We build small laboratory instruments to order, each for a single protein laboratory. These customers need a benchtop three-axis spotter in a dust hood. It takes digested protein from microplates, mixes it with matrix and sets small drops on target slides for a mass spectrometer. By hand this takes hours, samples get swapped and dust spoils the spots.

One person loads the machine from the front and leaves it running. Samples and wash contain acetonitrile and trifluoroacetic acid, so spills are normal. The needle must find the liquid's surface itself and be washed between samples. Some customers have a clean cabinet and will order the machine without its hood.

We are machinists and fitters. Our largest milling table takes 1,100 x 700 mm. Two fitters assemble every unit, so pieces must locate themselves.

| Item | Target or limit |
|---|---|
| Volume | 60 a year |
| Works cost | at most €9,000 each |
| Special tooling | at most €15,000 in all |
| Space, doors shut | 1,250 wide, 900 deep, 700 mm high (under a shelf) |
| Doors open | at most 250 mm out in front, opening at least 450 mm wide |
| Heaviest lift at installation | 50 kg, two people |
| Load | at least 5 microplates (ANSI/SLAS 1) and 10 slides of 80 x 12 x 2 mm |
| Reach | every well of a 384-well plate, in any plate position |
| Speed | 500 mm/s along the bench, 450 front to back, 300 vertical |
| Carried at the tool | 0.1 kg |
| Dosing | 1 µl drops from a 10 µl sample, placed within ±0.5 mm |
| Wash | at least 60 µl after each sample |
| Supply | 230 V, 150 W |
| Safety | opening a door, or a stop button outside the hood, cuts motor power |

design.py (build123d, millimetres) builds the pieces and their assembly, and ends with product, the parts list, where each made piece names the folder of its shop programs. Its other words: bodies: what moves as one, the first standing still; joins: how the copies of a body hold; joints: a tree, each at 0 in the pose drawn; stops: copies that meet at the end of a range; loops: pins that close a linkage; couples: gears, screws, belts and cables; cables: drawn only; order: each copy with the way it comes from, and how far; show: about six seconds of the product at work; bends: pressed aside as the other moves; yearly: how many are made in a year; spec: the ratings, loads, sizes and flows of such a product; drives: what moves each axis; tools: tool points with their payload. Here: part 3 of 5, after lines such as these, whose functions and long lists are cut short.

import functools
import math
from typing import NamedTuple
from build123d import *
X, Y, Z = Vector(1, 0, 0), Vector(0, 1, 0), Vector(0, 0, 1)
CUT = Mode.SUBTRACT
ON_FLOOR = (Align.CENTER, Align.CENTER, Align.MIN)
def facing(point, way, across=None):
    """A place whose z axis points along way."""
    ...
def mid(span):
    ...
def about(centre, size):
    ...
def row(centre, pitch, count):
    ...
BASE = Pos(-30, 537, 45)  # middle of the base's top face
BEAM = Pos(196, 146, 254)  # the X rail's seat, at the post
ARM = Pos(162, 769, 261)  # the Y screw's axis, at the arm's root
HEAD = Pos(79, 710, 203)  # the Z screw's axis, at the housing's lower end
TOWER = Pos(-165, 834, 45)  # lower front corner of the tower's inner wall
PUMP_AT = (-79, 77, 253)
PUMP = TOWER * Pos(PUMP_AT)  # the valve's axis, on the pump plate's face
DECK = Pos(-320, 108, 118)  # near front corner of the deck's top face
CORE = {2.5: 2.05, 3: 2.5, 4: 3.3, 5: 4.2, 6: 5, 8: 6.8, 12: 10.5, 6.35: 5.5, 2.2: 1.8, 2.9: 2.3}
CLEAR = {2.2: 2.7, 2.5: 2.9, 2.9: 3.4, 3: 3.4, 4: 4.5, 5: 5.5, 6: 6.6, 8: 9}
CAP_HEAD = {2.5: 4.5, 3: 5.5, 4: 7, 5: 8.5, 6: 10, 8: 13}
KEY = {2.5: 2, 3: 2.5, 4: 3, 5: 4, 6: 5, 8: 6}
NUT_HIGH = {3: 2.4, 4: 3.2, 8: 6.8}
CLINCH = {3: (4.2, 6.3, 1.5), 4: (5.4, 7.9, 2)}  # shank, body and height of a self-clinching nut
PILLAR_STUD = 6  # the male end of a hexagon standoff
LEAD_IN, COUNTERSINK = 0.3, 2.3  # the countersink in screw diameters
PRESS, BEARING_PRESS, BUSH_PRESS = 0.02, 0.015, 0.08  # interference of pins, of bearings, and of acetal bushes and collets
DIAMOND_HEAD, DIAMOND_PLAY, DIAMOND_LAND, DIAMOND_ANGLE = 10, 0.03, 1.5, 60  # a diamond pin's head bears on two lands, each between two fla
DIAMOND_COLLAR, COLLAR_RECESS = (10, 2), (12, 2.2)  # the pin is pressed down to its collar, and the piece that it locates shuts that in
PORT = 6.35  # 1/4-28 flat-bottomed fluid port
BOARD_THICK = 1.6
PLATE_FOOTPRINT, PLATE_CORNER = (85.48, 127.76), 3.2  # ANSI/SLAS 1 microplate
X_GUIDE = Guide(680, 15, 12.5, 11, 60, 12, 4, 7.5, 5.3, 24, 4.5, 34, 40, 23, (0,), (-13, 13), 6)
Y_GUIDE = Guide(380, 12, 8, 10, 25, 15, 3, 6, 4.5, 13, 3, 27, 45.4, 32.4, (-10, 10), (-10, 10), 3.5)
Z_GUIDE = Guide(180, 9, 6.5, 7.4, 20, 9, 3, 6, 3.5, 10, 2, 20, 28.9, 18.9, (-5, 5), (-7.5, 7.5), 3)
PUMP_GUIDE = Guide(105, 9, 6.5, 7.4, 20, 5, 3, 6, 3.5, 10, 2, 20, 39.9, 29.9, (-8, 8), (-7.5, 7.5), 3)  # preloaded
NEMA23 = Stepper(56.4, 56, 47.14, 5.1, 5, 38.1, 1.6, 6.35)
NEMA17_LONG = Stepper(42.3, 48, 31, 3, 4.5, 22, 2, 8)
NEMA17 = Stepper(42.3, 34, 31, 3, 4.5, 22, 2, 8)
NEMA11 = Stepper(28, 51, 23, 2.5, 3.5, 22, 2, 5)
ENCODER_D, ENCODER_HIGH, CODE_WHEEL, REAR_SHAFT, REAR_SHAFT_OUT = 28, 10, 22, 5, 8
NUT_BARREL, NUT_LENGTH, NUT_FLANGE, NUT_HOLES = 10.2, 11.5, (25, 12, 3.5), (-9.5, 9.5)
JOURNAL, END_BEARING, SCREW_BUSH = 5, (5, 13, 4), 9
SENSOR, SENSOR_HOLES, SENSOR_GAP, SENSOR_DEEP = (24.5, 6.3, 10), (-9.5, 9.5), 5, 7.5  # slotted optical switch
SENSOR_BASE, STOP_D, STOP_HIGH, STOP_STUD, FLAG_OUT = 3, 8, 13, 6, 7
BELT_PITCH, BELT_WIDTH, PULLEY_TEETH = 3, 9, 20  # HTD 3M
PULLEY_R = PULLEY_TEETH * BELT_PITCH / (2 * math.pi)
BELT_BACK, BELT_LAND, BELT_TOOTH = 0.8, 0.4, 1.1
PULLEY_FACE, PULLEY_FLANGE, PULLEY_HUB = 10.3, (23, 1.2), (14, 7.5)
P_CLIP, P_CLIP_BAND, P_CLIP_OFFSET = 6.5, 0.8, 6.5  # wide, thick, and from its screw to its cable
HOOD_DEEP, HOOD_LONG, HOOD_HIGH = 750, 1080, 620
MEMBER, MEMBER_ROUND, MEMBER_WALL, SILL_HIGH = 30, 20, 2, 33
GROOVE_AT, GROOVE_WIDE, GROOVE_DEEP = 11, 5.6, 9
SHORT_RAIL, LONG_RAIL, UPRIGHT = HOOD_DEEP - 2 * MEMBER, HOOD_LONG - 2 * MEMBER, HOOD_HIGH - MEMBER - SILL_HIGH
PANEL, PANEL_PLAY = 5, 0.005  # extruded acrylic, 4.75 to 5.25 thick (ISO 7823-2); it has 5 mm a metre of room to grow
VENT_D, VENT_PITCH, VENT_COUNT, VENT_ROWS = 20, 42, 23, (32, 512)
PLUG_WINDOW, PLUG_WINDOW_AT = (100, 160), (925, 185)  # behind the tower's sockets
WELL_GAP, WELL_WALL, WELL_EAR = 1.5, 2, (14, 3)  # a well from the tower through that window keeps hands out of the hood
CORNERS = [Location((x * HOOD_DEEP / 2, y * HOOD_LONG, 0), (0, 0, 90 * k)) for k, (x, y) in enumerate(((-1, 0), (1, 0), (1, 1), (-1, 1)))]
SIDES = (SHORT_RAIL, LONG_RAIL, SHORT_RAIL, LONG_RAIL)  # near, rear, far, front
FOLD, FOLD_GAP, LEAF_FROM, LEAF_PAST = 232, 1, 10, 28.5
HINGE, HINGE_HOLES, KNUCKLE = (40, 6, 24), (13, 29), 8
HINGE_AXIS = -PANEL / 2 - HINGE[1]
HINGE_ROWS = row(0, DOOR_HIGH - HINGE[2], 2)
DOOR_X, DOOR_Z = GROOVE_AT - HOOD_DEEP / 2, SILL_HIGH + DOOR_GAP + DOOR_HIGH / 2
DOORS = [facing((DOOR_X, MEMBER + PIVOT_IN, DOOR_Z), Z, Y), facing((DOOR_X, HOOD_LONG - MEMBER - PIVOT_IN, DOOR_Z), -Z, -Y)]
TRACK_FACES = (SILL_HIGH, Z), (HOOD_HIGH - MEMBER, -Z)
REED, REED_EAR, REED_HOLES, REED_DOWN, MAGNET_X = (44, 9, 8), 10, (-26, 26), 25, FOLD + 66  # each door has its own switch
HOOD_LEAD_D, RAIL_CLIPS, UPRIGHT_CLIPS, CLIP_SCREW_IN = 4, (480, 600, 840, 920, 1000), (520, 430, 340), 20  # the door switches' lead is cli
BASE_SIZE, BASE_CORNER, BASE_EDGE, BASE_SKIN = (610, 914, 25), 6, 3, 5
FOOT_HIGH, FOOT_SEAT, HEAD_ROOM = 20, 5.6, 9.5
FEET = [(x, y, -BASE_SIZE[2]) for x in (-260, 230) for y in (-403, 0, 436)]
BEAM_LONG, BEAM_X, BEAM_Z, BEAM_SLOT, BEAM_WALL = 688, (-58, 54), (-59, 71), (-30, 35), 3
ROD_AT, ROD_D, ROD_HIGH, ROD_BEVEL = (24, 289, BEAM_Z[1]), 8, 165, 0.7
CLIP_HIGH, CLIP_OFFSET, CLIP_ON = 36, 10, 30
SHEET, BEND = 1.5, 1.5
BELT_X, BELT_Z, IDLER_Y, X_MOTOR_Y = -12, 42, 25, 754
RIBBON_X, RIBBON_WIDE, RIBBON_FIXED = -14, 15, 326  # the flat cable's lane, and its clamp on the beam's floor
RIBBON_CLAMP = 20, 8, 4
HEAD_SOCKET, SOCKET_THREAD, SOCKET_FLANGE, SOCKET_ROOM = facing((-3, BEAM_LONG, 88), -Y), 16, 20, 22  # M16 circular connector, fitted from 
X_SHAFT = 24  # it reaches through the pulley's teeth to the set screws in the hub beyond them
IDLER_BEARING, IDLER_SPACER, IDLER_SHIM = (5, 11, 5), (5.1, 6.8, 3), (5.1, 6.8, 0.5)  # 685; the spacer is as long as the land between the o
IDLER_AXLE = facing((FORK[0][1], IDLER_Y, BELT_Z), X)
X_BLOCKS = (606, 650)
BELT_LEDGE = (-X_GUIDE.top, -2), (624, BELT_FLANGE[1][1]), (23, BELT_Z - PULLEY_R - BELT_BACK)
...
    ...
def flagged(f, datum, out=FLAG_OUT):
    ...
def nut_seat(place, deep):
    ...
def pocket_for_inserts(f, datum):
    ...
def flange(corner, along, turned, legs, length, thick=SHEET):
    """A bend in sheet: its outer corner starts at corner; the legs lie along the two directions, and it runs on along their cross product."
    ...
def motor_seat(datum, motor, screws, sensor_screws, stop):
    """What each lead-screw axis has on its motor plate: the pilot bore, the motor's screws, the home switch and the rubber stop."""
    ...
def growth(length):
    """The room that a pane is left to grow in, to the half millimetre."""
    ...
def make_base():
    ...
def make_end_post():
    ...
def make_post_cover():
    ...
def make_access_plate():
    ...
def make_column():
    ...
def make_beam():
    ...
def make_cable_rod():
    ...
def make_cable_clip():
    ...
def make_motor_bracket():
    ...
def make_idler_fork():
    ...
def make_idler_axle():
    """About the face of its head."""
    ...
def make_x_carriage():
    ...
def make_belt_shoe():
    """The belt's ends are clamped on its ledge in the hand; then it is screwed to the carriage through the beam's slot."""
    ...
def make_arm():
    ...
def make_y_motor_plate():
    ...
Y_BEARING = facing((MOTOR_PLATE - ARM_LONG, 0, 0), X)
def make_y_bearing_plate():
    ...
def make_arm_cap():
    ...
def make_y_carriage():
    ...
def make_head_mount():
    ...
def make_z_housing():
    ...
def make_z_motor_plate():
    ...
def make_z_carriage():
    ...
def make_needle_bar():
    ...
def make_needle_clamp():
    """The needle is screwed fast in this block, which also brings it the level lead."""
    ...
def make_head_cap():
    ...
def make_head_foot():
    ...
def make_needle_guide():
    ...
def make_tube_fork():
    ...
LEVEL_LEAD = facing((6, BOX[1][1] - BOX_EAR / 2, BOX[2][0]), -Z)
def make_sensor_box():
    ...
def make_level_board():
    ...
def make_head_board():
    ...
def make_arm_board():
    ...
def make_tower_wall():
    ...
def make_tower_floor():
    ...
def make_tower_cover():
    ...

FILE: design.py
def make_plug_well():
    mouth, y, z = (TOWER.inverse() * Pos(HOOD_DEEP / 2 - GROOVE_AT + PANEL / 2 + WELL_GAP, *PLUG_WINDOW_AT)).position
    (wide, high), (ear, thick) = PLUG_WINDOW, WELL_EAR
    with BuildPart() as well:
        for inset, mode in ((WELL_GAP, Mode.ADD), (WELL_GAP + WELL_WALL, CUT)):
            slab((TOWER_LONG, mouth), about(y, wide - 2 * inset), about(z, high - 2 * inset), r=VENT_D / 2 - inset, along=X, mode=mode)
        for side, (u, v) in zip((-1, 1), WELL_SCREWS):
            slab((TOWER_LONG, TOWER_LONG + thick), sorted((u - side * ear / 2, y + side * (wide / 2 - WELL_GAP))), about(v, ear))
        passes(well_screws, TOWER, thick)
    return well.part


def bezel_body(inset):
    """The bezel's form, with a facet down each side of its front and slope; inset gives the room inside, open to the rear."""
    deep, wide = BEZEL_FACET
    with BuildPart() as body:
        for y, back in ((inset, deep), (wide, 0), (TOWER_WIDE - wide, 0), (TOWER_WIDE - inset, deep)):
            with BuildSketch(Plane.XZ.offset(-y)):
                front, low, top = back + inset - BEZEL_DEEP, BEZEL_LIFT + inset, TOWER_HIGH - inset
                Polygon((front, low), (inset, low), (inset, top), (back + 0.5 * inset - BEZEL_CROWN, top), (front, BEZEL_KNEE - 0.4 * inset), align=None)
        loft(ruled=True)
    return body.part


def make_bezel():
    floor, middle = PUMP_AT[0] + PUMP_PLATE[0][1], TOWER_WIDE / 2
    with BuildPart() as bezel:
        add(bezel_body(0))
        add(bezel_body(BEZEL_WALL), mode=CUT)
        slab((1 - BEZEL_DEEP, floor + 4), about(middle, RECESS_WIDE + 6), (RECESS[0] - 3, RECESS[1] + 3))
        rounds(within(TOWER, pump_inserts), 9, 0, -9, Mode.ADD)
        slab((-BEZEL_DEEP, floor), about(middle, RECESS_WIDE), RECESS, r=3, along=X, mode=CUT)
        slab((floor, floor + 10), about(middle, PUMP_WINDOW[0]), PUMP_WINDOW[1], r=1, along=X, mode=CUT)
        slab((floor, floor + 10), (middle, middle + SLIDER_WINDOW[0]), SLIDER_WINDOW[1], r=1, along=X, mode=CUT)
        with BuildSketch(Plane.YZ.offset(-BEZEL_DEEP)):  # seams
            with Locations(*[(middle, z) for z in (*BEZEL_LINES, RECESS[0] - SEAM[0] / 2)]):
                Rectangle(2 * SEAM_AT, SEAM[0])
            with Locations((middle, RECESS[0] / 2)):
                Rectangle(SEAM[0], RECESS[0])
            with Locations(*[(y, BEZEL_KNEE / 2) for y in about(middle, 2 * SEAM_AT)]):
                Rectangle(SEAM[0], BEZEL_KNEE + 2)
        extrude(amount=SEAM[1], mode=CUT)
        with BuildSketch(Plane(SLOPE)):
            with GridLocations(2 * SEAM_AT, 1, 2, 1):
                Rectangle(SEAM[0], BEZEL_DEEP)
        extrude(amount=-SEAM[1], mode=CUT)
        with BuildSketch(Plane.YZ.offset(-BEZEL_DEEP)):
            with Locations((middle + BEZEL_SLOT_AT[0], BEZEL_SLOT_AT[1])):
                SlotOverall(*BEZEL_SLOT)
            with Locations((middle, BEZEL_LIFT + BEZEL_WALL + WEEP[1] / 2)):
                Rectangle(*WEEP)
        extrude(amount=BEZEL_WALL, mode=CUT)
        slab((-BEZEL_WALL, 0), (2, TOWER_WIDE - 2), (BEZEL_LIFT, SUMP_HIGH))
        for y, z in BEZEL_BOSSES:  # bosses, lugs and a lip under the cover
            slab((-12, 0), (2, y + 6), about(z, 14))
        for z in COVER_Z:
            slab((-10, LUG_X + 7), (INSIDE - LUG[0], INSIDE), about(z, LUG[1]))
        slab((-6, 8), (FLANGE + 6, INSIDE - 4), (TOWER_HIGH - 5, TOWER_HIGH - SHEET - 0.2))
        for inserts in (pump_inserts, bezel_inserts, lug_inserts):
            pocket_for_inserts(inserts, TOWER)
        places = within(TOWER, display_screws)
        rounds(places, 5.5, -BOARD_THICK, -BOARD_THICK - DISPLAY_IN + 2, Mode.ADD)
        rounds(places, CORE[2.2], -BOARD_THICK, -display_screws.length - 1)
        with BuildSketch(Plane(SLOPE)):
            RectangleRounded(KEY_PANEL[0] + 0.6, KEY_PANEL[1] + 0.6, 3)
        extrude(amount=-KEY_PANEL[2], mode=CUT)
        extrude(Plane(SLOPE) * key_openings(0.4), amount=-5, mode=CUT)
        rounds([SLOPE * Pos(STOP_KEY_AT)], 20, -BEZEL_WALL, -5)  # seat for the key's nut
        rounds(list(HOOD_SOCKETS.values()), SOCKET_HOLE, 0, -BEZEL_WALL)
    return bezel.part


def key_openings(play=0):
    with BuildSketch() as openings:
        with Locations(DISPLAY_AT):
            RectangleRounded(DISPLAY_WINDOW[0] + play, DISPLAY_WINDOW[1] + play, 1)
        with Locations(STOP_KEY_AT):
            Circle(6.1 + play / 2)
    return openings.sketch


def make_key_panel():
    with BuildPart() as film:
        with BuildSketch():
            RectangleRounded(*KEY_PANEL[:2], 3)
            add(key_openings(), mode=CUT)
        extrude(amount=-KEY_PANEL[2])
    return film.part


def make_rail_bracket():
    (boss, high), (drop, thick) = RAIL_BOSS, RAIL_TAIL
    with BuildPart() as bracket:
        with BuildSketch():
            with Locations((0, -drop / 2)):
                SlotCenterToCenter(drop, boss, rotation=90)
        extrude(amount=thick)
        Cylinder(boss / 2, high, align=ON_FLOOR)
        chamfer(bracket.edges().group_by(Axis.Z)[-1], RAIL_BEVEL)
        rounds([facing((0, 0, RAIL_OUT), X)], RAIL_D + 0.1, boss, -boss)
        rounds([Pos()], 4, high, RAIL_OUT)
        threaded([Rot(180, 0, 0)], 4, 0, 10)
        rounds([Pos(0, -drop)], CLEAR[4], thick, 0)
    return bracket.part


def make_tube_rail():
    with BuildPart() as rail:
        Cylinder(RAIL_D / 2, RAIL_LONG)
    return rail.part


# ---------------------------------------------------------------- syringe pump
def make_pump_plate():
    thick = PUMP_PLATE[0][1]
    with BuildPart() as plate:
        slab(*PUMP_PLATE, r=5, along=X)
        slab(PUMP_PLATE[0], about(0, PUMP_SLOT[0]), PUMP_SLOT[1], r=3.5, along=X, mode=CUT)
        shoulder = PUMP_RAIL_Y - PUMP_GUIDE.width / 2  # the rail's seat and datum shoulder
        slab((PUMP_SEAT_X, thick), (shoulder, shoulder + PUMP_GUIDE.width + 2), about(PUMP_RAIL.position.Z, PUMP_GUIDE.length + 6), r=3, along=X, mode=CUT)
        takes(pump_rail_screws, PUMP, 3, through=PUMP_SEAT_X)
        seated([VALVE_MOTOR * Rot(180, 0, 0)], NEMA11.pilot + 0.05, 0, -NEMA11.pilot_high - 0.2)
        rounds([VALVE_MOTOR], 8, thick, 0)
        passes(valve_motor_screws, PUMP, thick, sunk=thick)
        takes(valve_screws, PUMP, 20, through=thick)
        for screws in (pump_screws, shelf_screws, pump_floor_screws):
            passes(screws, PUMP, thick)
    return plate.part


def make_pump_shelf():
    with BuildPart() as shelf:
        slab(*PUMP_SHELF, r=2)
        motor_seat(PUMP, PUMP_MOTOR, pump_motor_screws, pump_sensor_screws, PUMP_STOP)
        takes(shelf_screws, PUMP, PUMP_PLATE[0][1])
    return shelf.part


def make_pump_floor():
    low, top = PUMP_FLOOR[2]
    with BuildPart() as floor:
        slab(*PUMP_FLOOR, r=2)
        seated([Pos(PUMP_SCREW_X, 0, top)], SCREW_BUSH - PRESS, 0, low - top)
        rounds([PUMP_LOW_STOP], 3, 0, low - top)
        takes(pump_floor_screws, PUMP, PUMP_PLATE[0][1])
    return floor.part


def make_pump_finger():
    (x, y, z), (fx, fy, fz) = SLIDER, FINGER
    with BuildPart() as finger:
        slab(x, y, z)
        slab(fx, fy, fz)
        with BuildSketch(Plane.XY.offset(z[0])):  # the finger's roots, as the cutter leaves them
            with Locations((x[0], 0)):
                Rectangle(FINGER_ROOT, fy[1] - fy[0] + 2 * FINGER_ROOT, align=(Align.MAX, Align.CENTER))
            with Locations(*[(x[0] - FINGER_ROOT, side * (fy[1] + FINGER_ROOT)) for side in (-1, 1)]):
                Circle(FINGER_ROOT, mode=CUT)
        extrude(amount=fz[1] - fz[0])
        nut_seat(PUMP_NUT, z[1] - z[0])
        passes(pump_block_screws, PUMP, 5.5, sunk=x[1] - x[0])
        takes(pump_nut_screws, PUMP, NUT_FLANGE[2])
        passes(plunger_screw, PUMP, fz[1] - fz[0])
        flagged(pump_flag, PUMP)
    return finger.part


# ---------------------------------------------------------------- deck
def make_drip_tray():
    (x, y), turn, z = TRAY, BEND + TRAY_THICK, -DECK_UP
    legs, gap = (turn + 1, TRAY_HIGH), turn + 0.2
    wide, long = x[1] - x[0] - 2 * gap, y[1] - y[0] - 2 * gap
    with BuildPart() as tray:  # its four corners are welded shut and dressed
        slab((x[0] + turn, x[1] - turn), (y[0] + turn, y[1] - turn), (z, z + TRAY_THICK))
        flange((x[0] + gap, y[0], z), Y, Z, legs, wide, TRAY_THICK)
        flange((x[1] - gap, y[1], z), -Y, Z, legs, wide, TRAY_THICK)
        flange((x[0], y[1] - gap, z), X, Z, legs, long, TRAY_THICK)
        flange((x[1], y[0] + gap, z), -X, Z, legs, long, TRAY_THICK)
        for side in (about(y[0] + TRAY_THICK / 2, TRAY_THICK), about(y[1] - TRAY_THICK / 2, TRAY_THICK)):
            slab(x, side, (z + turn, z + TRAY_HIGH))
        for side in (about(x[0] + TRAY_THICK / 2, TRAY_THICK), about(x[1] - TRAY_THICK / 2, TRAY_THICK)):
            slab(side, (y[0] + TRAY_THICK + 0.2, y[1] - TRAY_THICK - 0.2), (z + turn, z + TRAY_HIGH))
        passes(tray_screws, DECK, TRAY_THICK)
        passes(tray_post, DECK, TRAY_THICK)
        passes(leg_bolts, DECK, BASE_SKIN + TRAY_THICK)
    return tray.part


def make_deck_leg():
    (shoulder, top), (neck, relief) = LEG_STUD, LEG_RELIEF
    with BuildPart() as leg:
        Cylinder(LEG_FOOT[0] / 2, LEG_FOOT[1], align=ON_FLOOR)
        rounds([Pos()], LEG_STEM, shoulder, 0, Mode.ADD)
        rounds([Pos()], neck, top, 0, Mode.ADD)
        rounds([Pos()], LEG_THREAD, top, shoulder + relief, Mode.ADD)
        chamfer(leg.edges().sort_by(Axis.Z)[-1], LEG_BEVEL)
        threaded([Rot(180, 0, 0)], leg_bolts.d, 0, LEG_THREADS[1])
    return leg.part

def make_levelling_nut():
    """A knurled wheel on the leg's stud, with the stem that the deck is screwed to."""
    wheel, (low, high) = LEG_WHEEL
    with BuildPart() as nut:
        rounds([Pos()], wheel, high, low, Mode.ADD)
        rounds([Pos()], LEG_STEM, LEG_HIGH, low, Mode.ADD)
        threaded([facing((0, 0, low), -Z)], LEG_THREAD, 0, WHEEL_THREAD)
        threaded([Pos(0, 0, LEG_HIGH)], deck_screws.d, 0, LEG_THREADS[0])
    return nut.part


TUBE_PORT = Pos(mid(TUBE_BLOCK[0]), mid(TUBE_BLOCK[1]), TUBE_BLOCK[2][1])


def nest():
    """The pocket for an ANSI/SLAS 1 footprint: relieved along its sides and in its corners, with a lead-in all round."""
    (wide, long), r = NEST, NEST_ROUND
    shapes = [RectangleRounded(wide, long, r), RectangleRounded(wide + 2 * NEST_RELIEF, long - 2 * NEST_LAND, r), RectangleRounded(wide - 2 * NEST_LAND, long + 2 * NEST_RELIEF, r)]
    shapes += [Pos(corner) * Circle(r) for corner in square(wide - 2 * CORNER_IN, 0, long - 2 * CORNER_IN)]
    with BuildPart() as pocket:
        for shape in shapes:
            extrude(Pos(0, 0, -NEST_LEAD_IN) * shape, amount=NEST_LEAD_IN - NEST_DEEP)
            extrude(Pos(0, 0, -NEST_LEAD_IN) * shape, amount=NEST_LEAD_IN, taper=-45)
    return pocket.part


def make_deck():
    (wide, long, thick), (x, y), pocket = DECK_SIZE, DECK_NOTCH, nest()
    with BuildPart() as deck:
        with BuildSketch() as plan:
            Polygon((0, 0), (wide, 0), (wide, y), (x, y), (x, long), (0, long), align=None)
            fillet(plan.vertices(), 4)
        extrude(amount=-thick)
        with Locations(*NESTS):
            add(pocket, mode=CUT)
        out = holder_pins.length - thick + NEST_DEEP
        seated(within(DECK, holder_pins), holder_pins.d - PRESS, -out, -holder_pins.length)
        passes(deck_screws, DECK, thick)
        passes(rinse_screws, DECK, thick)
        takes(nest_screws, DECK, NEST_POST[1], through=thick)
        takes(tube_block_screws, DECK, TUBE_BLOCK[2][1], through=thick)
        takes(rack_screws, DECK, VIAL_RACK[2][1], through=thick)
        rounds([TUBE_PORT], 11, 0, -TUBE_BLOCK[2][1] - thick)  # the lower fitting passes here
    return deck.part


def make_nest_post():
    d, high = NEST_POST
    with BuildPart() as post:
        Cylinder(d / 2, high, align=ON_FLOOR)
        chamfer(post.edges().sort_by(Axis.Z)[-1], NEST_BEVEL)
        rounds([Pos()], CLEAR[4], high, 0)
        funnel([Pos()], COUNTERSINK * 4, high, (COUNTERSINK * 4 - CLEAR[4]) / 2)
    return post.part


SLIDE_ROWS = row(0, SLIDE_PITCH, SLIDE_COUNT)


def make_target_holder():
    at, wide, deep = HOLDER_CHANNEL
    with BuildPart() as holder:
        slab(about(0, PLATE_FOOTPRINT[0]), about(0, PLATE_FOOTPRINT[1]), (0, HOLDER_HIGH), r=PLATE_CORNER)
        with BuildSketch(Plane.XY.offset(HOLDER_HIGH)):
            with Locations(*[(0, y) for y in SLIDE_ROWS]):
                SlotOverall(SLIDE[0] + SLIDE_PLAY, SLIDE[1] + SLIDE_PLAY)
        extrude(amount=-SLIDE[2], mode=CUT)
        with BuildSketch(Plane.XY.offset(HOLDER_HIGH - SLIDE[2])):
            with Locations(*[((TIP_RECESS[0] - SLIDE[0] - SLIDE_PLAY) / 2, y) for y in SLIDE_ROWS]):
                SlotOverall(TIP_RECESS[0], SLIDE[1] + SLIDE_PLAY)
        extrude(amount=-TIP_RECESS[1], mode=CUT)
        slab(about(PLATE_FOOTPRINT[0] / 2, 2 * HOLDER_REBATE[0]), about(0, PLATE_FOOTPRINT[1]), (HOLDER_HIGH - HOLDER_REBATE[1], HOLDER_HIGH), mode=CUT)
        pins, bore = [facing((0, y, 0), -Z) for y in HOLDER_PINS], holder_pins.d + PIN_PLAY
        drilled(pins, bore, 0, -6)
        funnel(pins, bore + 2 * NEST_LEAD_IN, 0, NEST_LEAD_IN)
        slab(about(at, wide), about(0, PLATE_FOOTPRINT[1] - 8), (HOLDER_HIGH - deep, HOLDER_HIGH), r=3, mode=CUT)  # fingers lift the slides here
    return holder.part


DRAIN_PORT = facing((RINSE[0][1], mid(RINSE[1]), RINSE_OUT), X)


def make_rinse_station():
    """What is left of a sample goes into the drain well. The needle then flushes the narrow cup, which overflows from its chimney into the basin."""
    x, y, z = RINSE
    floor, cup = z[1] - BASIN_DEEP, Pos(RINSE_CUP, mid(y), CHIMNEY[1])
    with BuildPart() as station:
        slab(x, y, z, r=3)
        slab((x[0] + BASIN_WALL, x[1] - BASIN_WALL), (y[0] + BASIN_WALL, y[1] - BASIN_WALL), (floor, z[1]), r=BASIN_ROUND, mode=CUT)
        rounds([cup], CHIMNEY[0], 0, floor - CHIMNEY[1], Mode.ADD)
        drilled([cup], CUP[0], 0, -CUP[1])
        funnel([cup], CUP_MOUTH, 0, (CUP_MOUTH - CUP[0]) / 2)
        rounds([Pos(RINSE_DRAIN, mid(y))], DRAIN_WELL[0], floor, DRAIN_WELL[1])
        threaded([DRAIN_PORT], PORT, 0, 8.5)
        drilled([DRAIN_PORT], DRAIN_BORE, 0, RINSE_DRAIN + 2 - x[1])
        takes(rinse_screws, DECK, DECK_SIZE[2])
    return station.part


def make_tube_block():
    with BuildPart() as block:
        slab(*TUBE_BLOCK, r=3)
        rounds([TUBE_PORT], PORT, 0, -TUBE_BLOCK[2][1])  # 1/4-28 right through: two fittings meet nose to nose
        passes(tube_block_screws, DECK, TUBE_BLOCK[2][1])
    return block.part


VIAL_SEATS = [Pos(x, mid(VIAL_RACK[1]), VIAL_RACK[2][1] - VIAL_IN) for x in VIALS]


def make_vial_holder():
    with BuildPart() as rack:
        slab(*VIAL_RACK, r=3)
        rounds(VIAL_SEATS, VIAL[0] + 0.3, VIAL_IN, 0)
        funnel(VIAL_SEATS, VIAL[0] + 1.3, VIAL_IN, 0.5)
        passes(rack_screws, DECK, VIAL_RACK[2][1])
    return rack.part


# ---------------------------------------------------------------- bought parts
def socket(key, top, deep):
    with BuildSketch(Plane.XY.offset(top)) as hexagon:
        RegularPolygon(key / 2, 6, major_radius=False)
    extrude(hexagon.sketch, amount=-deep, mode=CUT)


@functools.cache
def make_fastener(kind, d, length):
    with BuildPart() as part:
        if kind in (CAP, BUTTON, FLAT, SET, THUMB, JACK):
            rounds([Pos()], d, 0, -length, Mode.ADD)
            chamfer(part.edges().sort_by(Axis.Z)[0], 0.1 * d)
        if kind == CAP:
            Cylinder(CAP_HEAD[d] / 2, d, align=ON_FLOOR)
            socket(KEY[d], d, 0.55 * d)
        elif kind == BUTTON:
            with BuildSketch(Plane.XZ):
                with BuildLine():
                    Polyline((0.4 * d, 0.55 * d), (0, 0.55 * d), (0, 0), (0.95 * d, 0), (0.95 * d, 0.08 * d))
                    RadiusArc((0.95 * d, 0.08 * d), (0.4 * d, 0.55 * d), -d)
                make_face()
            revolve(axis=Axis.Z)
            socket(0.6 * d, 0.55 * d, 0.35 * d)
        elif kind == FLAT:
            Cone(d / 2, 1.12 * d, 0.62 * d, align=(Align.CENTER, Align.CENTER, Align.MAX))
            socket(0.6 * d, 0, 0.44 * d)
        elif kind == SET:
            socket(d / 2, 0, 0.55 * d)
        elif kind == THUMB:
            Cylinder(d, 1.6 * d, align=ON_FLOOR)
            rounds([Pos()], 4 * d, 2.5 * d, 1.6 * d, Mode.ADD)
            with Locations((0, 0, 2.5 * d)):
                with PolarLocations(2.05 * d, 12):
                    Cylinder(0.2 * d, 2 * d, mode=CUT)
        elif kind == TAPPER:
            Cylinder(0.95 * d, 0.83 * d, align=ON_FLOOR)
            chamfer(part.edges().sort_by(Axis.Z)[-1], 0.33 * d)
            rounds([Pos()], d, 0, 0.8 * d - length, Mode.ADD)
            with Locations((0, 0, -length)):
                Cone(0.1 * d, d / 2, 0.8 * d, align=ON_FLOOR)
            with Locations(*[Location((0, 0, 0.83 * d), (0, 0, turn)) for turn in (0, 90)]):
                Box(d, 0.22 * d, 0.8 * d, mode=CUT)
        elif kind == DOWEL:
            Cylinder(d / 2, length, align=ON_FLOOR)
            chamfer(part.edges().filter_by(GeomType.CIRCLE), 0.1 * d)
        elif kind == DIAMOND:
            r, neck, slope = (d - DIAMOND_PLAY) / 2, DIAMOND_HEAD - length, math.tan(math.radians(DIAMOND_ANGLE / 2))
            apex = math.sqrt(r ** 2 - (DIAMOND_LAND / 2) ** 2) + DIAMOND_LAND / 2 / slope
            rounds([Pos()], d, 0, neck, Mode.ADD)
            rounds([Pos()], DIAMOND_COLLAR[0], neck + DIAMOND_COLLAR[1], neck, Mode.ADD)
            rounds([Pos()], 2 * r, neck, -length, Mode.ADD)
            chamfer([part.edges().sort_by(Axis.Z)[end] for end in (0, -1)], 0.1 * d)
            with BuildSketch(Plane.XY.offset(-length)):
                Circle(d)
                Polygon((apex * slope, 0), (0, apex), (-apex * slope, 0), (0, -apex), align=None, mode=CUT)
            extrude(amount=DIAMOND_HEAD, mode=CUT)
        elif kind == NUT:
            with BuildSketch():
                RegularPolygon(CAP_HEAD[d] / 2, 6, major_radius=False)
            extrude(amount=NUT_HIGH[d])
        elif kind == JACK:
            with BuildSketch():
                RegularPolygon(CAP_HEAD[d] / 2, 6, major_radius=False)
            extrude(amount=5)
            rounds([Pos()], d, 5, 1)
        elif kind == PILLAR:
            with BuildSketch():
                RegularPolygon(CAP_HEAD[d] / 2, 6, major_radius=False)
            extrude(amount=length)
            rounds([Pos()], d, 0, -PILLAR_STUD, Mode.ADD)
            rounds([Pos()], d, length, length - PILLAR_STUD - 1)
        elif kind == STUD:
            Cylinder(d / 2, length, align=ON_FLOOR)
            chamfer(part.edges().sort_by(Axis.Z)[-1], 0.12 * d)
        elif kind in RINGS:
            add(make_ring(d + 0.3, 2 * d, RINGS[kind]))
        elif kind == PRESS_NUT:
            shank, body, high = CLINCH[d]
            Cylinder(body / 2, high, align=ON_FLOOR)
            rounds([Pos()], shank, 0, -0.9, Mode.ADD)
        elif kind == INSERT:
            rounds([Pos()], d + 1, 0, -length, Mode.ADD)
        elif kind == SPACER:
            Cylinder(CLINCH[d][0] / 2, length, align=ON_FLOOR)
        if kind in (NUT, PRESS_NUT, INSERT, SPACER):
            Cylinder(d / 2, 30, mode=CUT)
    return part.part


@functools.cache
def make_ring(bore, outside, high):
    """A bearing ring, bush, rod, shim or washer that stands on z = 0."""
    with BuildPart() as ring:
        Cylinder(outside / 2, high, align=ON_FLOOR)
        if bore:
            Cylinder(bore / 2, high, align=ON_FLOOR, mode=CUT)
    return ring.part


def rail_bar(guide, length, play):
    w, n, h = guide.width / 2 + play, guide.waist / 2 + play, guide.high
    with BuildPart() as bar:
        with BuildSketch(Plane.YZ):
            Polygon((0, -play), (w, -play), (w, h * 0.45), (n, h * 0.58), (n, h * 0.68), (w, h * 0.8), (w, h + play), (0, h + play), align=None)
            mirror(about=Plane.YZ)
        extrude(amount=length / 2, both=True)
    return bar.part


def make_rail(guide):
    with BuildPart() as rail:
        add(rail_bar(guide, guide.length, 0))
        with Locations(*[(u, 0, guide.high) for u, _, _ in rail_holes(guide)]):
            CounterBoreHole(guide.screw / 2 + 0.25, guide.head / 2, guide.sink)
    return rail.part


@functools.cache
def make_block(guide):
    with BuildPart() as block:
        slab(about(0, guide.steel_length), about(0, guide.block_width), (guide.gap, guide.top))
        slab(about(0, guide.block_length), about(0, guide.block_width - 1), (guide.gap, guide.top - 0.6))
        add(rail_bar(guide, guide.block_length, 0.1), mode=CUT)
        rounds([Pos(p) for p in block_holes(guide, 0)], guide.screw, 0, -guide.deep)
    return block.part


@functools.cache
def make_stepper(motor):
    """The flange lies on z = 0, the shaft points to +z."""
    with BuildPart() as case:
        slab(about(0, motor.side), about(0, motor.side), (-motor.length, 0))
        chamfer(case.edges().filter_by(Axis.Z), 0.08 * motor.side)
        Cylinder(motor.pilot / 2, motor.pilot_high, align=ON_FLOOR)
        rounds([Pos()], motor.shaft + 0.1, motor.pilot_high, -10)
        rounds([Pos()], REAR_SHAFT + 0.1, 0, -motor.length)
        corners = [Pos(p) for p in square(motor.pitch, 0)]
        rounds(corners, motor.hole, 0, -motor.deep)
        if motor is NEMA23:  # room for the heads of the screws behind its flange
            with Locations(*[Pos(p) for p in square(motor.side, -motor.deep)]):
                Box(19, 19, motor.length, align=(Align.CENTER, Align.CENTER, Align.MAX), mode=CUT)
    return case.part


@functools.cache
def make_encoder():
    """About the motor's back, which it is stuck on."""
    with BuildPart() as encoder:
        rounds([Pos()], ENCODER_D, 0, -ENCODER_HIGH, Mode.ADD)
        slab((0, 19), (-8, 8), (-ENCODER_HIGH, 0))
        rounds([Pos()], CODE_WHEEL + 1, -1.5, 1.2 - ENCODER_HIGH)
        rounds([Pos()], REAR_SHAFT + 1, 0, -1.5)
    return encoder.part


@functools.cache
def make_encoder_wheel():
    """Its hub is a slit collet, which goes on by a finger's push and springs shut on the shaft."""
    hub, disc, slit = 7, (-2, -2.6), 1
    with BuildPart() as wheel:
        rounds([Pos()], hub, disc[1], -REAR_SHAFT_OUT, Mode.ADD)
        slab(about(0, slit), about(0, hub), (-REAR_SHAFT_OUT, disc[1]), mode=CUT)
        rounds([Pos()], CODE_WHEEL, *disc, Mode.ADD)
        rounds([Pos()], REAR_SHAFT + 0.04, 0, mid((disc[1], -REAR_SHAFT_OUT)))
        rounds([Pos()], REAR_SHAFT - BUSH_PRESS, 0, -REAR_SHAFT_OUT)
    return wheel.part


def rear_shaft(motor):
    """The shaft inside a motor, and its second end, which carries the encoder's wheel."""
    rounds([Pos()], motor.shaft, 0, -9, Mode.ADD)
    rounds([Pos()], REAR_SHAFT, 0, -motor.length - REAR_SHAFT_OUT, Mode.ADD)


def make_shaft(motor, length):
    """A motor's shaft with a flat."""
    with BuildPart() as shaft:
        rear_shaft(motor)
        Cylinder(motor.shaft / 2, length, align=ON_FLOOR)
        slab((motor.shaft / 2 - 0.5, motor.shaft), (-4, 4), (5, length), mode=CUT)
    return shaft.part


def make_lead_screw(motor, length, journal):
    """The motor's own shaft, rolled to a screw and turned down at its tip."""
    with BuildPart() as screw:
        rear_shaft(motor)
        Cylinder(motor.shaft / 2, length - journal - 0.5, align=ON_FLOOR)
        rounds([Pos()], JOURNAL - 0.02 * (journal > 4), length, 0, Mode.ADD)
        chamfer(screw.edges().sort_by(Axis.Z)[-1], LEAD_IN)
    return screw.part


@functools.cache
def make_lead_nut():
    long, wide, thick = NUT_FLANGE
    with BuildPart() as nut:
        slab(about(0, long), about(0, wide), (0, thick), r=4)
        rounds([Pos()], NUT_BARREL, 0, -NUT_LENGTH, Mode.ADD)
        rounds([Pos()], NEMA17.shaft + 0.1, thick, -NUT_LENGTH)
        rounds([Pos(u, 0) for u in NUT_HOLES], CLEAR[3], thick, 0)
    return nut.part


def toothed_wheel():
    """An HTD 3M wheel between flanges, about the belt's middle plane."""
    tip = PULLEY_R - BELT_LAND
    with BuildPart() as wheel:
        with BuildSketch():
            Circle(tip)
            with PolarLocations(tip, PULLEY_TEETH, 180 / PULLEY_TEETH):
                Rectangle(2.6, 2, mode=CUT)
        extrude(amount=PULLEY_FACE / 2, both=True)
        rounds([Pos(), Rot(180, 0, 0)], PULLEY_FLANGE[0], PULLEY_FACE / 2 + PULLEY_FLANGE[1], PULLEY_FACE / 2, Mode.ADD)
    return wheel.part


WHEEL_HALF = PULLEY_FACE / 2 + PULLEY_FLANGE[1]
PULLEY_SCREWS = [Rot(0, 0, turn) * facing((NEMA23.shaft / 2 - flat + 4, 0, WHEEL_HALF + PULLEY_HUB[1] / 2), X) for turn, flat in ((0, 0.5), (90, 0))]  # one bears on the shaft's flat


def make_pulley():
    with BuildPart() as pulley:
        add(toothed_wheel())
        rounds([Pos()], PULLEY_HUB[0], WHEEL_HALF + PULLEY_HUB[1], WHEEL_HALF, Mode.ADD)
        Cylinder(NEMA23.shaft / 2, 40, mode=CUT)
        rounds(PULLEY_SCREWS, 3, 2, -5)
    return pulley.part


def make_idler():
    with BuildPart() as idler:
        add(toothed_wheel())
        Cylinder(4.25, 20, mode=CUT)
        rounds([Pos(), Rot(180, 0, 0)], IDLER_BEARING[1] - BEARING_PRESS, WHEEL_HALF, IDLER_SPACER[2] / 2)
    return idler.part


def make_belt():
    """About the idler's axis, with the motor's pulley along x."""
    span, r = X_MOTOR_Y - IDLER_Y, PULLEY_R

    def point(s, h):  # s along the pitch line from the idler's top, h outside it
        far = s >= span + math.pi * r
        s -= far * (span + math.pi * r)
        turn = max(s - span, 0) / r
        u, v = min(s, span) + (r + h) * math.sin(turn), (r + h) * math.cos(turn)
        return (span - u, -v) if far else (u, v)

    tooth = ((-0.85, -BELT_LAND), (-0.5, -BELT_LAND - BELT_TOOTH), (0.5, -BELT_LAND - BELT_TOOTH), (0.85, -BELT_LAND))
    teeth = round(2 * span / BELT_PITCH) + PULLEY_TEETH
    with BuildPart() as belt:
        with BuildSketch():
            with Locations((span / 2, 0)):
                SlotCenterToCenter(span, 2 * (r + BELT_BACK))
            Polygon(*[point((k + 0.5) * BELT_PITCH + u, h) for k in range(teeth) for u, h in tooth][::-1], align=None, mode=CUT)
        extrude(amount=BELT_WIDTH / 2, both=True)
    return belt.part


def make_belt_clamp():
    long = BELT_LEDGE[1][1] - BELT_LEDGE[1][0]
    with BuildPart() as clamp:
        slab(about(0, 20), about(0, long), (0, CLAMP_THICK))
        first = (IDLER_Y + BELT_PITCH / 2 - CLAMP.position.Y) % BELT_PITCH
        with Locations(*[(0, first + k * BELT_PITCH, 0) for k in range(-7, 7)]):
            Box(BELT_WIDTH + 0.6, 1.8, 2 * BELT_TOOTH + 0.2, mode=CUT)
        for side in (-1, 1):  # its rims seat on the ledge
            slab(about(side * 7.4, 5.2), about(0, long), (-BELT_BACK - BELT_LAND, 0))
        passes(clamp_screws, BEAM * CLAMP, 6)
    return clamp.part


@functools.cache
def make_home_switch():
    long, wide, high = SENSOR
    with BuildPart() as switch:
        slab(about(0, long), about(0, wide), (0, SENSOR_BASE), r=3)
        slab(about(0, 12), about(0, wide), (0, high))
        slab(about(0, SENSOR_GAP), about(0, wide), (high - SENSOR_DEEP, high), mode=CUT)
        rounds([Pos(u, 0) for u in SENSOR_HOLES], 3.3, SENSOR_BASE, 0)
    return switch.part


@functools.cache
def make_buffer(high):
    with BuildPart() as stop:
        Cylinder(STOP_D / 2, high, align=ON_FLOOR)
        rounds([Pos()], 3, 0, -STOP_STUD, Mode.ADD)
    return stop.part


@functools.cache
def make_rubber_foot():
    with BuildPart() as foot:
        Cone(16, 19, FOOT_HIGH, align=(Align.CENTER, Align.CENTER, Align.MAX))
        rounds([Pos()], 6.4, 0, -FOOT_HIGH)
        rounds([Pos()], 13, -FOOT_SEAT, -FOOT_HIGH)
    return foot.part


@functools.cache
def make_gland(high):
    """An M12 gland; a tall one ends in a bend protector."""
    with BuildPart() as gland:
        with BuildSketch():
            RegularPolygon(7.5, 6, major_radius=False)
        extrude(amount=12)
        with Locations((0, 0, 12)):
            Cone(6.5, 4.5, high - 12, align=ON_FLOOR)
        for z in range(16, high - 2, 4):
            rounds([Pos()], 14 - z / 10, z + 2, z, Mode.ADD)
        rounds([Pos()], 12, 0, -8, Mode.ADD)
        rounds([Pos()], 6.6, high, -8)
    return gland.part


def make_head_socket():
    """About the wall's outer face."""
    with BuildPart() as socket:
        rounds([Pos()], SOCKET_THREAD, 12, -SHEET, Mode.ADD)
        rounds([Pos()], SOCKET_FLANGE, -SHEET, -SHEET - 2, Mode.ADD)
        rounds([Pos()], 14, 0, -16, Mode.ADD)
    return socket.part


def make_socket_nut():
    with BuildPart() as nut:
        with BuildSketch():
            RegularPolygon(9.5, 6, major_radius=False)
            Circle(SOCKET_THREAD / 2, mode=CUT)
        extrude(amount=3)
    return nut.part


HEAD_PLUG_OUT = 46


def make_head_plug():
    with BuildPart() as plug:
        rounds([Pos()], 18.5, 18, 4, Mode.ADD)
        rounds([Pos()], 16, 34, 18, Mode.ADD)
        with Locations((0, 0, 34)):
            Cone(8, 5, HEAD_PLUG_OUT - 34, align=ON_FLOOR)
        rounds([Pos()], SOCKET_THREAD, 12, 4)
        rounds([Pos()], 6.6, HEAD_PLUG_OUT, 20)
    return plug.part


@functools.cache
def make_ribbon_clamp():
    long, wide, high = RIBBON_CLAMP
    with BuildPart() as clamp:
        slab(about(0, long), about(0, wide), (0, high))
        slab(about(0, RIBBON_WIDE + 1), about(0, wide), (0.7, 1.3), mode=CUT)
    return clamp.part


@functools.cache
def make_tube_clip():
    long, wide, high = TUBE_CLIP
    with BuildPart() as clip:
        slab(about(0, long), about(0, wide), (0, 1.5), r=2)
        slab(about(0, long - 4), about(0, wide / 2), (0, high))
        rounds([facing((0, 0, high - 2), X)], TUBE_D + 0.1, long, -long)
        slab(about(0, long), about(0, TUBE_D - 0.4), (high - 2, high), mode=CUT)
    return clip.part


@functools.cache
def make_p_clip(bore):
    """About its screw; the cable runs along y."""
    band, high = P_CLIP_BAND, bore / 2 + P_CLIP_BAND
    loop = facing((P_CLIP_OFFSET, 0, high), Y)
    with BuildPart() as clip:
        slab((0, P_CLIP_OFFSET), about(0, P_CLIP), (0, 2 * band))
        rounds([Pos()], P_CLIP, 2 * band, 0, Mode.ADD)
        rounds([loop], bore + 2 * band, P_CLIP / 2, -P_CLIP / 2, Mode.ADD)
        rounds([loop], bore, P_CLIP, -P_CLIP)
        rounds([Pos()], CLEAR[3], 2 * band, 0)
    return clip.part


def make_grommet(bore, groove, rim):
    with BuildPart() as grommet:
        rounds([Pos()], groove, 0, -SHEET, Mode.ADD)
        rounds([Pos(0, 0, 1.5), Pos(0, 0, -SHEET)], rim, 0, -1.5, Mode.ADD)
        Cylinder(bore / 2, 10, mode=CUT)
    return grommet.part


@functools.cache
def make_fitting():
    """A 1/4-28 tube-end fitting; it seals on z = 0."""
    with BuildPart() as fitting:
        Cylinder(PORT / 2, 9, align=ON_FLOOR)
        with BuildSketch(Plane.XY.offset(9)):
            RegularPolygon(4.6, 8)
        extrude(amount=11)
        rounds([Pos()], 1.7, 20, 0)
    return fitting.part


@functools.cache
def make_drain_barb():
    with BuildPart() as barb:
        rounds([Pos()], PORT, 0, -7, Mode.ADD)
        with BuildSketch():
            RegularPolygon(5, 6, major_radius=False)
        extrude(amount=16)
        rounds([Pos()], 6, 30, 0, Mode.ADD)
        rounds([Pos()], 3.2, 30, -7)
    return barb.part


def make_needle():
    """About the underside of its hub."""
    tip = NEEDLE_TIP - BAR[2][1]
    with BuildPart() as needle:
        Cylinder(4.5, 12, align=ON_FLOOR)
        rounds([Pos()], NEEDLE_SHANK, 0, -20, Mode.ADD)
        rounds([Pos()], NEEDLE_D, 0, tip + NEEDLE_POINT, Mode.ADD)
        with Locations((0, 0, tip + NEEDLE_POINT - 4)):
            Cone(0.35, NEEDLE_D / 2, 4, align=ON_FLOOR)
        rounds([Pos()], 0.7, 0, tip, Mode.ADD)
        rounds([Pos()], PORT, 12, 4)
        rounds([Pos()], NEEDLE_BORE, 4, tip + NEEDLE_POINT)
        rounds([Pos()], POINT_BORE, 4, tip)
    return needle.part


def make_valve():
    with BuildPart() as valve:
        rounds([facing((0, 0, 0), -X)], VALVE_D, VALVE_DEEP, 0, Mode.ADD)
        chamfer(valve.edges().sort_by(Axis.X)[0], 2)
        rounds([facing((0, 0, 0), -X)], VALVE_ROTOR + 0.06, VALVE_DEEP - 4, 0)
        rounds(VALVE_PORTS, PORT, VALVE_D, 0)
        rounds(VALVE_PORTS, 1, 0, -PORT_FLOOR)
        passes(valve_screws, PUMP, VALVE_DEEP, sunk=VALVE_DEEP)
    return valve.part


VALVE_SHAFT = 12


def valve_tang(mode):
    long, wide, thick = VALVE_TANG
    slab((-VALVE_STEM - long, -VALVE_STEM), about(0, wide), about(0, thick), mode=mode)


def make_valve_stem():
    shaft = VALVE_MOTOR * make_shaft(NEMA11, VALVE_SHAFT + 0.5)
    with BuildPart() as stem:
        rounds([facing((0, 0, 0), -X)], VALVE_ROTOR, VALVE_STEM, 0.1, Mode.ADD)
        valve_tang(Mode.ADD)
        add(shaft, mode=CUT)
    return stem.part


def make_valve_rotor():
    with BuildPart() as rotor:
        rounds([facing((0, 0, 0), -X)], VALVE_ROTOR, VALVE_DEEP - 4.1, VALVE_STEM, Mode.ADD)
        rounds(VALVE_PORTS[:2], 1, 0, -PORT_FLOOR - 0.3)
        valve_tang(CUT)
    return rotor.part


BARREL_END, BORE_TOP, SYRINGE_BORE = -97, -28, 1.46  # 100 microlitres in 60 mm


def make_syringe_barrel():
    with BuildPart() as barrel:
        rounds([Pos()], PORT, -PORT_FLOOR, -21, Mode.ADD)
        rounds([Pos()], 9, -20, -27, Mode.ADD)
        rounds([Pos()], 7, -20, BARREL_END, Mode.ADD)
        rounds([Pos()], SYRINGE_BORE, BORE_TOP + 0.5, BARREL_END)
        rounds([Pos()], 0.8, 0, BARREL_END)
    return barrel.part


def make_syringe_plunger():
    with BuildPart() as plunger:
        rounds([Pos()], SYRINGE_BORE - 0.04, BORE_TOP, FINGER[2][1], Mode.ADD)
        rounds([Pos()], 8, FINGER[2][1] + 10, FINGER[2][1], Mode.ADD)
        rounds([Pos()], 3, FINGER[2][1] + 6, FINGER[2][1])
    return plunger.part


def make_target_slide():
    with BuildPart() as slide:
        with BuildSketch():
            SlotOverall(*SLIDE[:2])
        extrude(amount=SLIDE[2])
    return slide.part


@functools.cache
def make_vial():
    with BuildPart() as vial:
        Cylinder(VIAL[0] / 2, VIAL[1], align=ON_FLOOR)
        rounds([Pos()], VIAL[0] - 1.6, VIAL[1], 1)
    return vial.part


TERMINALS = row(-10, 9.5, 7)  # L, N, earth, two minus, two plus


def make_supply():
    long, wide, high = SUPPLY
    with BuildPart() as supply:
        slab((-long / 2, long / 2 - 17), about(0, wide), (0, high))
        slab(about(0, long), about(0, wide), (0, 1.5))
        slab((long / 2 - 17, long / 2 - 2), about(mid((TERMINALS[0], TERMINALS[-1])), 68), (0, 17))
        rounds([Pos(long / 2 - 9, y) for y in TERMINALS], 6.5, 19.5, 0, Mode.ADD)
        with Locations((-8.5, 0, high)):
            with GridLocations(12, 1, 10, 1):
                Box(4, 70, 2, mode=CUT)
        rounds([Pos(p) for p in square(SUPPLY_HOLES[0], 0, SUPPLY_HOLES[1])], 3, 3.5, 0)
    return supply.part


def make_inlet():
    with BuildPart() as inlet:
        slab(about(0, 31), about(0, 51.5), (0, 3), r=2)
        slab(about(0, 50), about(0, 12), (0, 3), r=5)
        slab(about(0, INLET_CUT[0] - 0.4), about(0, INLET_CUT[1] - 0.4), (-24, 0), r=2.3)
        slab(about(0, 24.6), about(-13.5, 16.6), (-13.5, 3), r=2, mode=CUT)
        with Locations((-7, -15.5, -6), (7, -15.5, -6), (0, -11.5, -6), (-7, -15.5, -24.5), (7, -15.5, -24.5), (0, -11.5, -24.5)):
            Box(2, 4, 15)
        slab(about(0, 24), about(0.3, 8), (0, 4))  # fuse drawer
        slab(about(0, 18), about(14, 12.6), (0, 6))  # rocker
        passes(inlet_screws, TOWER * REAR["inlet"], 3)
    return inlet.part


@functools.cache
def make_dsub():
    with BuildPart() as dsub:
        slab(about(0, 31), about(0, 12.5), (-SHEET - 5, -SHEET), r=1)
        slab(about(0, 17), about(0, 8.4), (-12, 4.5), r=2)
        slab(about(0, 15.6), about(0, 7), (0, 4.5), r=1.5, mode=CUT)
        rounds([Pos(u, 0) for u in DSUB_HOLES], 3, 0, -8)
    return dsub.part


def make_fan():
    side, deep = FAN
    with BuildPart() as fan:
        for z in ((-FAN_FLANGE, 0), (-deep, FAN_FLANGE - deep)):
            slab(about(0, side), about(0, side), z, r=4)
        rounds([Pos()], side - 0.2, 0, -deep, Mode.ADD)
        rounds([Pos()], side - 3, 0, -deep)
        rounds([Pos()], 31, 0, -deep, Mode.ADD)
        with Locations(*[Location((0, 0, -deep / 2), (0, 0, k * 360 / 7)) * Location((21, 0, 0), (40, 0, 0)) for k in range(7)]):
            Box(13, 1, 20)
        with Locations((0, 0, -1.5)):
            with PolarLocations(22, 3):
                Box(15, 3, 3)
        rounds([Pos(p) for p in square(FAN_HOLES, 0)], 4.3, 0, -deep)
    return fan.part


def make_panel_part(high):
    """A 12 mm panel key or socket, whose middle stands high above the panel."""
    with BuildPart() as part:
        Cylinder(7, 1.5, align=ON_FLOOR)
        Cylinder(4.5, high, align=ON_FLOOR)
        rounds([Pos()], 12, 0, -18, Mode.ADD)
        with Locations((-2.5, 0, -20), (2.5, 0, -20)):
            Box(0.6, 2.8, 6)
    return part.part


@functools.cache
def make_panel_nut():
    with BuildPart() as nut:
        with BuildSketch():
            RegularPolygon(7, 6, major_radius=False)
            Circle(6, mode=CUT)
        extrude(amount=-3)
    return nut.part


@functools.cache
def make_hood_plug():
    """About the panel's face; it screws on the socket's nose."""
    (d, long), (nose, high) = HOOD_PLUG, SOCKET_NOSE
    with BuildPart() as plug:
        rounds([Pos()], d, long - 8, 2, Mode.ADD)
        with Locations((0, 0, long - 8)):
            Cone(d / 2, 4, 8, align=ON_FLOOR)
        rounds([Pos()], nose, high, 0)
        rounds([Pos()], HOOD_LEAD_D + 0.4, long, high + 4)
    return plug.part


MUSHROOM_THREAD, MUSHROOM_COLLAR, MUSHROOM_HEAD, MUSHROOM_RISE, MUSHROOM_TRAVEL, MUSHROOM_STEM = (22, 13), (29.5, 11), (40, 19), 39, 5, 18
MUSHROOM_NUT, CONTACT_BLOCK, CONTACT_DEEP, CONTACT_WIRE = (29, 6), (38, 10), 47, 39


def make_mushroom_body():
    """About the pane's outer face."""
    with BuildPart() as body:
        Cylinder(MUSHROOM_COLLAR[0] / 2, MUSHROOM_COLLAR[1], align=ON_FLOOR)
        fillet(body.edges().group_by(Axis.Z)[-1], 1.2)
        rounds([Pos()], MUSHROOM_THREAD[0], 0, -MUSHROOM_THREAD[1], Mode.ADD)
        rounds([Pos(0, 0, MUSHROOM_COLLAR[1])], MUSHROOM_STEM + 0.3, 0, -MUSHROOM_TRAVEL - 1)
    return body.part


def make_mushroom_head():
    d, high = MUSHROOM_HEAD
    with BuildPart() as head:
        rounds([Pos(0, 0, MUSHROOM_RISE)], d, 0, -high, Mode.ADD)
        fillet(head.edges().group_by(Axis.Z)[-1], high / 2)
        fillet(head.edges().group_by(Axis.Z)[0], 1.5)
        rounds([Pos()], MUSHROOM_STEM, MUSHROOM_RISE - high, MUSHROOM_COLLAR[1] - 1, Mode.ADD)
    return head.part


def make_mushroom_nut():
    d, high = MUSHROOM_NUT
    with BuildPart() as nut:
        with BuildSketch(Plane.XY.offset(-PANEL)):
            Circle(d / 2)
            with PolarLocations(d / 2, 12):
                Circle(1.5, mode=CUT)
            Circle(MUSHROOM_THREAD[0] / 2, mode=CUT)
        extrude(amount=-high)
    return nut.part

def make_mushroom_contacts():
    (long, wide), top = CONTACT_BLOCK, -MUSHROOM_THREAD[1]
    with BuildPart() as contacts:
        slab(about(0, MUSHROOM_COLLAR[0]), about(0, MUSHROOM_COLLAR[0]), (top - 6, top), r=2)
        slab(about(0, long), about(0, wide), (-CONTACT_DEEP, top))
        with Locations(*[(u, 0, -CONTACT_WIRE) for u in about(0, long)]):  # the wires go in at its ends, under sunk screws
            Box(12, 4.5, 4.5, mode=CUT)
        rounds([Pos(u, 0, -CONTACT_DEEP) for u in about(0, long - 10)], 6.5, 1, 0)
    return contacts.part


def make_display():
    with BuildPart() as display:
        slab(about(0, DISPLAY[0]), about(0, DISPLAY[1]), (-DISPLAY_IN - BOARD_THICK, -DISPLAY_IN))
        slab(about(0, DISPLAY_FRAME[0]), about(0, DISPLAY_FRAME[1]), (-DISPLAY_IN, DISPLAY_FRAME[2] - DISPLAY_IN), r=1)
        rounds([Pos(p) for p in square(DISPLAY_HOLES[0], 0, DISPLAY_HOLES[1])], CLEAR[2.2], 0, -12)
    return display.part


def make_door_magnet():
    long, wide, high = REED
    with BuildPart() as magnet:
        slab(about(0, long), about(0, wide), (0, high), r=1)
    return magnet.part


def make_door_switch():
    with BuildPart() as switch:
        add(make_door_magnet())
        slab(about(0, REED[0] + 2 * REED_EAR), about(0, REED[1]), (0, 2), r=2)
        rounds([Pos(u, 0) for u in REED_HOLES], CLEAR[2.2], 2, 0)
    return switch.part


@functools.cache
def make_hinge_half(pin):
    """About the hinge's axis. The half with the pin has the outer knuckles and lies toward -x; the halves butt when shut and when folded."""
    long, thick, high = HINGE
    side = -1 if pin else 1
    with BuildPart() as half:
        slab(sorted((0, side * long)), (0, thick), about(0, high))
        rounds([Pos()], KNUCKLE + 0.4, high, -high)
        knuckles = [(high / 4 + 0.1, high / 2), (-high / 2, -high / 4 - 0.1)] if pin else [(-high / 4, high / 4)]
        for span in knuckles:
            slab(sorted((0, side * KNUCKLE)), (0, thick), span)
            rounds([Pos()], KNUCKLE, span[1], span[0], Mode.ADD)
        rounds([Pos()], 3.9 if pin else 4, high / 2, -high / 2, Mode.ADD if pin else CUT)
        rounds([facing((side * u, 0, 0), Y) for u in HINGE_HOLES], 4, thick, 0)
    return half.part


# ---------------------------------------------------------------- places of bought parts
X_PULLEY = BEAM * facing((BELT_X, X_MOTOR_Y, BELT_Z), X, Y)
X_IDLER = BEAM * facing((BELT_X, IDLER_Y, BELT_Z), X, Y)
IDLER_SEATS = [X_IDLER * side * Pos(0, 0, IDLER_SPACER[2] / 2) for side in (Pos(), Rot(180, 0, 0))]
pulley_screws = fix(SET, 3, 4, [X_PULLEY * seat for seat in PULLEY_SCREWS], Z, [(0, 0, 0)], "x pulley")
MOTORS = {"X": (BEAM * X_MOTOR, NEMA23), "Y": (ARM * Y_MOTOR, NEMA17_LONG), "Z": (HEAD * Z_MOTOR, NEMA17), "Pump": (PUMP * PUMP_MOTOR, NEMA17),
          "Valve": (PUMP * VALVE_MOTOR, NEMA11)}
ENCODERS = {name: place * Pos(0, 0, -motor.length) for name, (place, motor) in MOTORS.items()}
Y_SCREW_LONG, Z_SCREW_LONG, PUMP_SCREW_LONG = Y_MOTOR_X + ARM_LONG - 4, Z_MOTOR_Z + 4, PUMP_SHELF[2][1] - PUMP_FLOOR[2][0]
END_BEARINGS = [place * Pos(0, 0, -END_BEARING[2]) for place in (ARM * Y_BEARING, HEAD)]
BUFFERS = [BEAM * X_STOP, ARM * Y_STOP, HEAD * Z_STOP, PUMP * PUMP_STOP, HEAD * Z_LOW_STOP, PUMP * PUMP_LOW_STOP, BEAM * X_OUTER_STOP, ARM * Y_OUTER_STOP]
RIBBON_CLAMPS = [BEAM * ARM_BOARD_AT * Pos(RIBBON_U, RIBBON_CLAMP_V, BOARD_THICK), BEAM * Pos(RIBBON_X, RIBBON_FIXED, BEAM_Z[0] + BEAM_WALL)]
HEAD_GLAND, HEAD_GLAND_HIGH = HEAD * Pos(HEAD_GLAND_X, 0, HOUSING[2] + HEAD_CAP), 34
NEEDLE = HEAD * Pos(NEEDLE_X, 0, BAR[2][1])
PANEL_NUTS = [TOWER * place * Pos(0, 0, -BEZEL_WALL) for place in (SLOPE * Pos(STOP_KEY_AT), *HOOD_SOCKETS.values())]
UNION = DECK * TUBE_PORT * Pos(0, 0, -mid(TUBE_BLOCK[2]))
FITTINGS = [PUMP * VALVE_PORTS[1], PUMP * VALVE_PORTS[2], UNION, NEEDLE * Pos(0, 0, 4), UNION * Rot(180, 0, 0)]
HOLDERS = [DECK * Pos(x, y, -NEST_DEEP) for x, y in NESTS[:2]]
HINGES = [door * Pos(FOLD, HINGE_AXIS, z) for door in DOORS for z in HINGE_ROWS]
BUSHES = [facing((DOOR_X, door.position.Y, z), way, door.x_axis.direction) for z, way in TRACK_FACES for door in DOORS]
PANES = [corner * facing((MEMBER + side / 2, GROOVE_AT, SILL_HIGH + (UPRIGHT - growth(UPRIGHT)) / 2), -Y, X) for corner, side in zip(CORNERS, SIDES)]


def fasteners(name):
    """Every copy of one fastener, in its place."""
    return [seat * {DOWEL: Pos(0, 0, -f.length), STUD: Rot(180, 0, 0)}.get(f.kind, Pos()) * make_fastener(f.kind, f.d, f.length) for f in FIXES if f.name == name for seat in f.seats]


def copies(part, places):
    return [place * part for place in places]


if __name__ == "__main__":
    assembly = Compound(children=[
        BASE * make_base(),  # Base-1
        *copies(make_rubber_foot(), [BASE * Pos(p) for p in FEET]),  # Rubber foot
        BEAM * make_end_post(),  # End post-1
        BEAM * make_post_cover(),  # Post cover-1
        BEAM * make_access_plate(),  # Access plate-1
        BEAM * make_column(),  # Column-1
        BEAM * make_beam(),  # Beam-1
        BEAM * Pos(ROD_AT) * make_cable_rod(),  # Cable rod-1
        BEAM * Pos(ROD_AT) * Pos(0, 0, ROD_HIGH - CLIP_ON) * make_cable_clip(),  # Cable clip-1
        BEAM * X_RAIL * make_rail(X_GUIDE),  # X rail-1
        *copies(make_block(X_GUIDE), [BEAM * facing((0, y, 0), -X, Y) for y in X_BLOCKS]),  # X block
        BEAM * make_x_carriage(),  # X carriage-1
        BEAM * make_motor_bracket(),  # Motor bracket-1
        BEAM * X_MOTOR * make_stepper(NEMA23),  # X motor-1
        BEAM * X_MOTOR * make_shaft(NEMA23, X_SHAFT),  # X motor shaft-1
        ENCODERS["X"] * make_encoder(),  # X encoder-1
        X_PULLEY * make_pulley(),  # X pulley-1
        X_IDLER * make_idler(),  # X idler-1
        *copies(make_ring(7, *IDLER_BEARING[1:]), IDLER_SEATS),  # Idler bearing outer ring
        *copies(make_ring(IDLER_BEARING[0], 6.9, IDLER_BEARING[2]), IDLER_SEATS),  # Idler bearing inner ring
        *copies(make_ring(*IDLER_SHIM), [seat * Pos(0, 0, IDLER_BEARING[2]) for seat in IDLER_SEATS]),  # Idler shim
        X_IDLER * Pos(0, 0, -IDLER_SPACER[2] / 2) * make_ring(*IDLER_SPACER),  # Idler spacer-1
        BEAM * IDLER_AXLE * make_idler_axle(),  # Idler axle-1
        BEAM * make_idler_fork(),  # Idler fork-1
        X_IDLER * make_belt(),  # X belt-1
        BEAM * CLAMP * make_belt_clamp(),  # Belt clamp-1
        BEAM * make_belt_shoe(),  # Belt shoe-1
        BEAM * ARM_BOARD_AT * make_arm_board(),  # Arm board-1
        BEAM * LOOM_CLIP * make_p_clip(LOOM_D),  # Loom clip-1
        *copies(make_ribbon_clamp(), RIBBON_CLAMPS),  # Ribbon clamp
        ARM * make_arm(),  # Arm-1
        ARM * make_arm_cap(),  # Arm cap-1
        ARM * make_y_motor_plate(),  # Y motor plate-1
        ARM * make_y_bearing_plate(),  # Y bearing plate-1
        ARM * Y_RAIL * make_rail(Y_GUIDE),  # Y rail-1
        ARM * Y_BLOCK * make_block(Y_GUIDE),  # Y block-1
        ARM * make_y_carriage(),  # Y carriage-1
        ARM * Y_MOTOR * make_stepper(NEMA17_LONG),  # Y motor-1
        ARM * Y_MOTOR * make_lead_screw(NEMA17_LONG, Y_SCREW_LONG, 4),  # Y screw-1
        ENCODERS["Y"] * Rot(0, 0, 180) * make_encoder(),  # Y encoder-1
        ARM * Y_NUT * make_lead_nut(),  # Y nut-1
        *copies(make_ring(8.1, *END_BEARING[1:]), END_BEARINGS),  # End bearing outer ring
        *copies(make_ring(END_BEARING[0], 7.6, END_BEARING[2]), END_BEARINGS),  # End bearing inner ring
        HEAD * make_head_mount(),  # Head mount-1
        HEAD * make_z_housing(),  # Z housing-1
        HEAD * make_head_cap(),  # Head cap-1
        HEAD * HEAD_BOARD_AT * make_head_board(),  # Head board-1
        HEAD * make_head_foot(),  # Head foot-1
        HEAD * make_z_motor_plate(),  # Z motor plate-1
        HEAD * Z_RAIL * make_rail(Z_GUIDE),  # Z rail-1
        HEAD * Z_BLOCK * make_block(Z_GUIDE),  # Z block-1
        HEAD * make_z_carriage(),  # Z carriage-1
        HEAD * Z_MOTOR * make_stepper(NEMA17),  # Z motor-1
        HEAD * Z_MOTOR * make_lead_screw(NEMA17, Z_SCREW_LONG, 4),  # Z screw-1
        ENCODERS["Z"] * make_encoder(),  # Z encoder-1
        HEAD * Z_NUT * make_lead_nut(),  # Z nut-1
        HEAD * make_needle_bar(),  # Needle bar-1
        *copies(make_ring(LIMITER[0], LIMITER[1] + LIMITER_PRESS, LIMITER_LONG), [seat * Pos(0, 0, -LIMITER_LONG) for seat in bar_washers.seats]),  # Compression limiter
        HEAD * make_needle_clamp(),  # Needle clamp-1
        NEEDLE * make_needle(),  # Needle-1
        HEAD * Pos(NEEDLE_X, 0) * make_needle_guide(),  # Needle guide-1
        HEAD * make_tube_fork(),  # Tube fork-1
        *copies(make_ring(*KNOB_WASHER), [seat * Pos(0, 0, -KNOB_WASHER[2]) for seat in knobs.seats]),  # Knob washer
        grip_screw.seats[0] * Pos(0, 0, -KNOB_WASHER[2]) * make_ring(*KNOB_WASHER),  # Grip washer-1

        HEAD * make_sensor_box(),  # Sensor box-1
        HEAD * LEVEL_LEAD * Pos(0, 0, -BOX_WALL) * make_ring(*LEAD_SLEEVE),  # Lead sleeve-1
        HEAD * LEVEL_AT * make_level_board(),  # Level board-1
        HEAD_GLAND * make_gland(HEAD_GLAND_HIGH),  # Strain relief-1
        *copies(make_home_switch(), [BEAM * X_SENSOR, ARM * Y_SENSOR, HEAD * Z_SENSOR, PUMP * PUMP_SENSOR]),  # Home switch
        *copies(make_buffer(STOP_HIGH), BUFFERS),  # Rubber stop
        *copies(make_encoder_wheel(), ENCODERS.values()),  # Encoder wheel
        TOWER * make_tower_wall(),  # Tower wall-1
        TOWER * make_tower_floor(),  # Tower floor-1
        TOWER * make_tower_cover(),  # Tower cover-1
        TOWER * make_bezel(),  # Bezel-1
        TOWER * SLOPE * make_key_panel(),  # Key panel-1
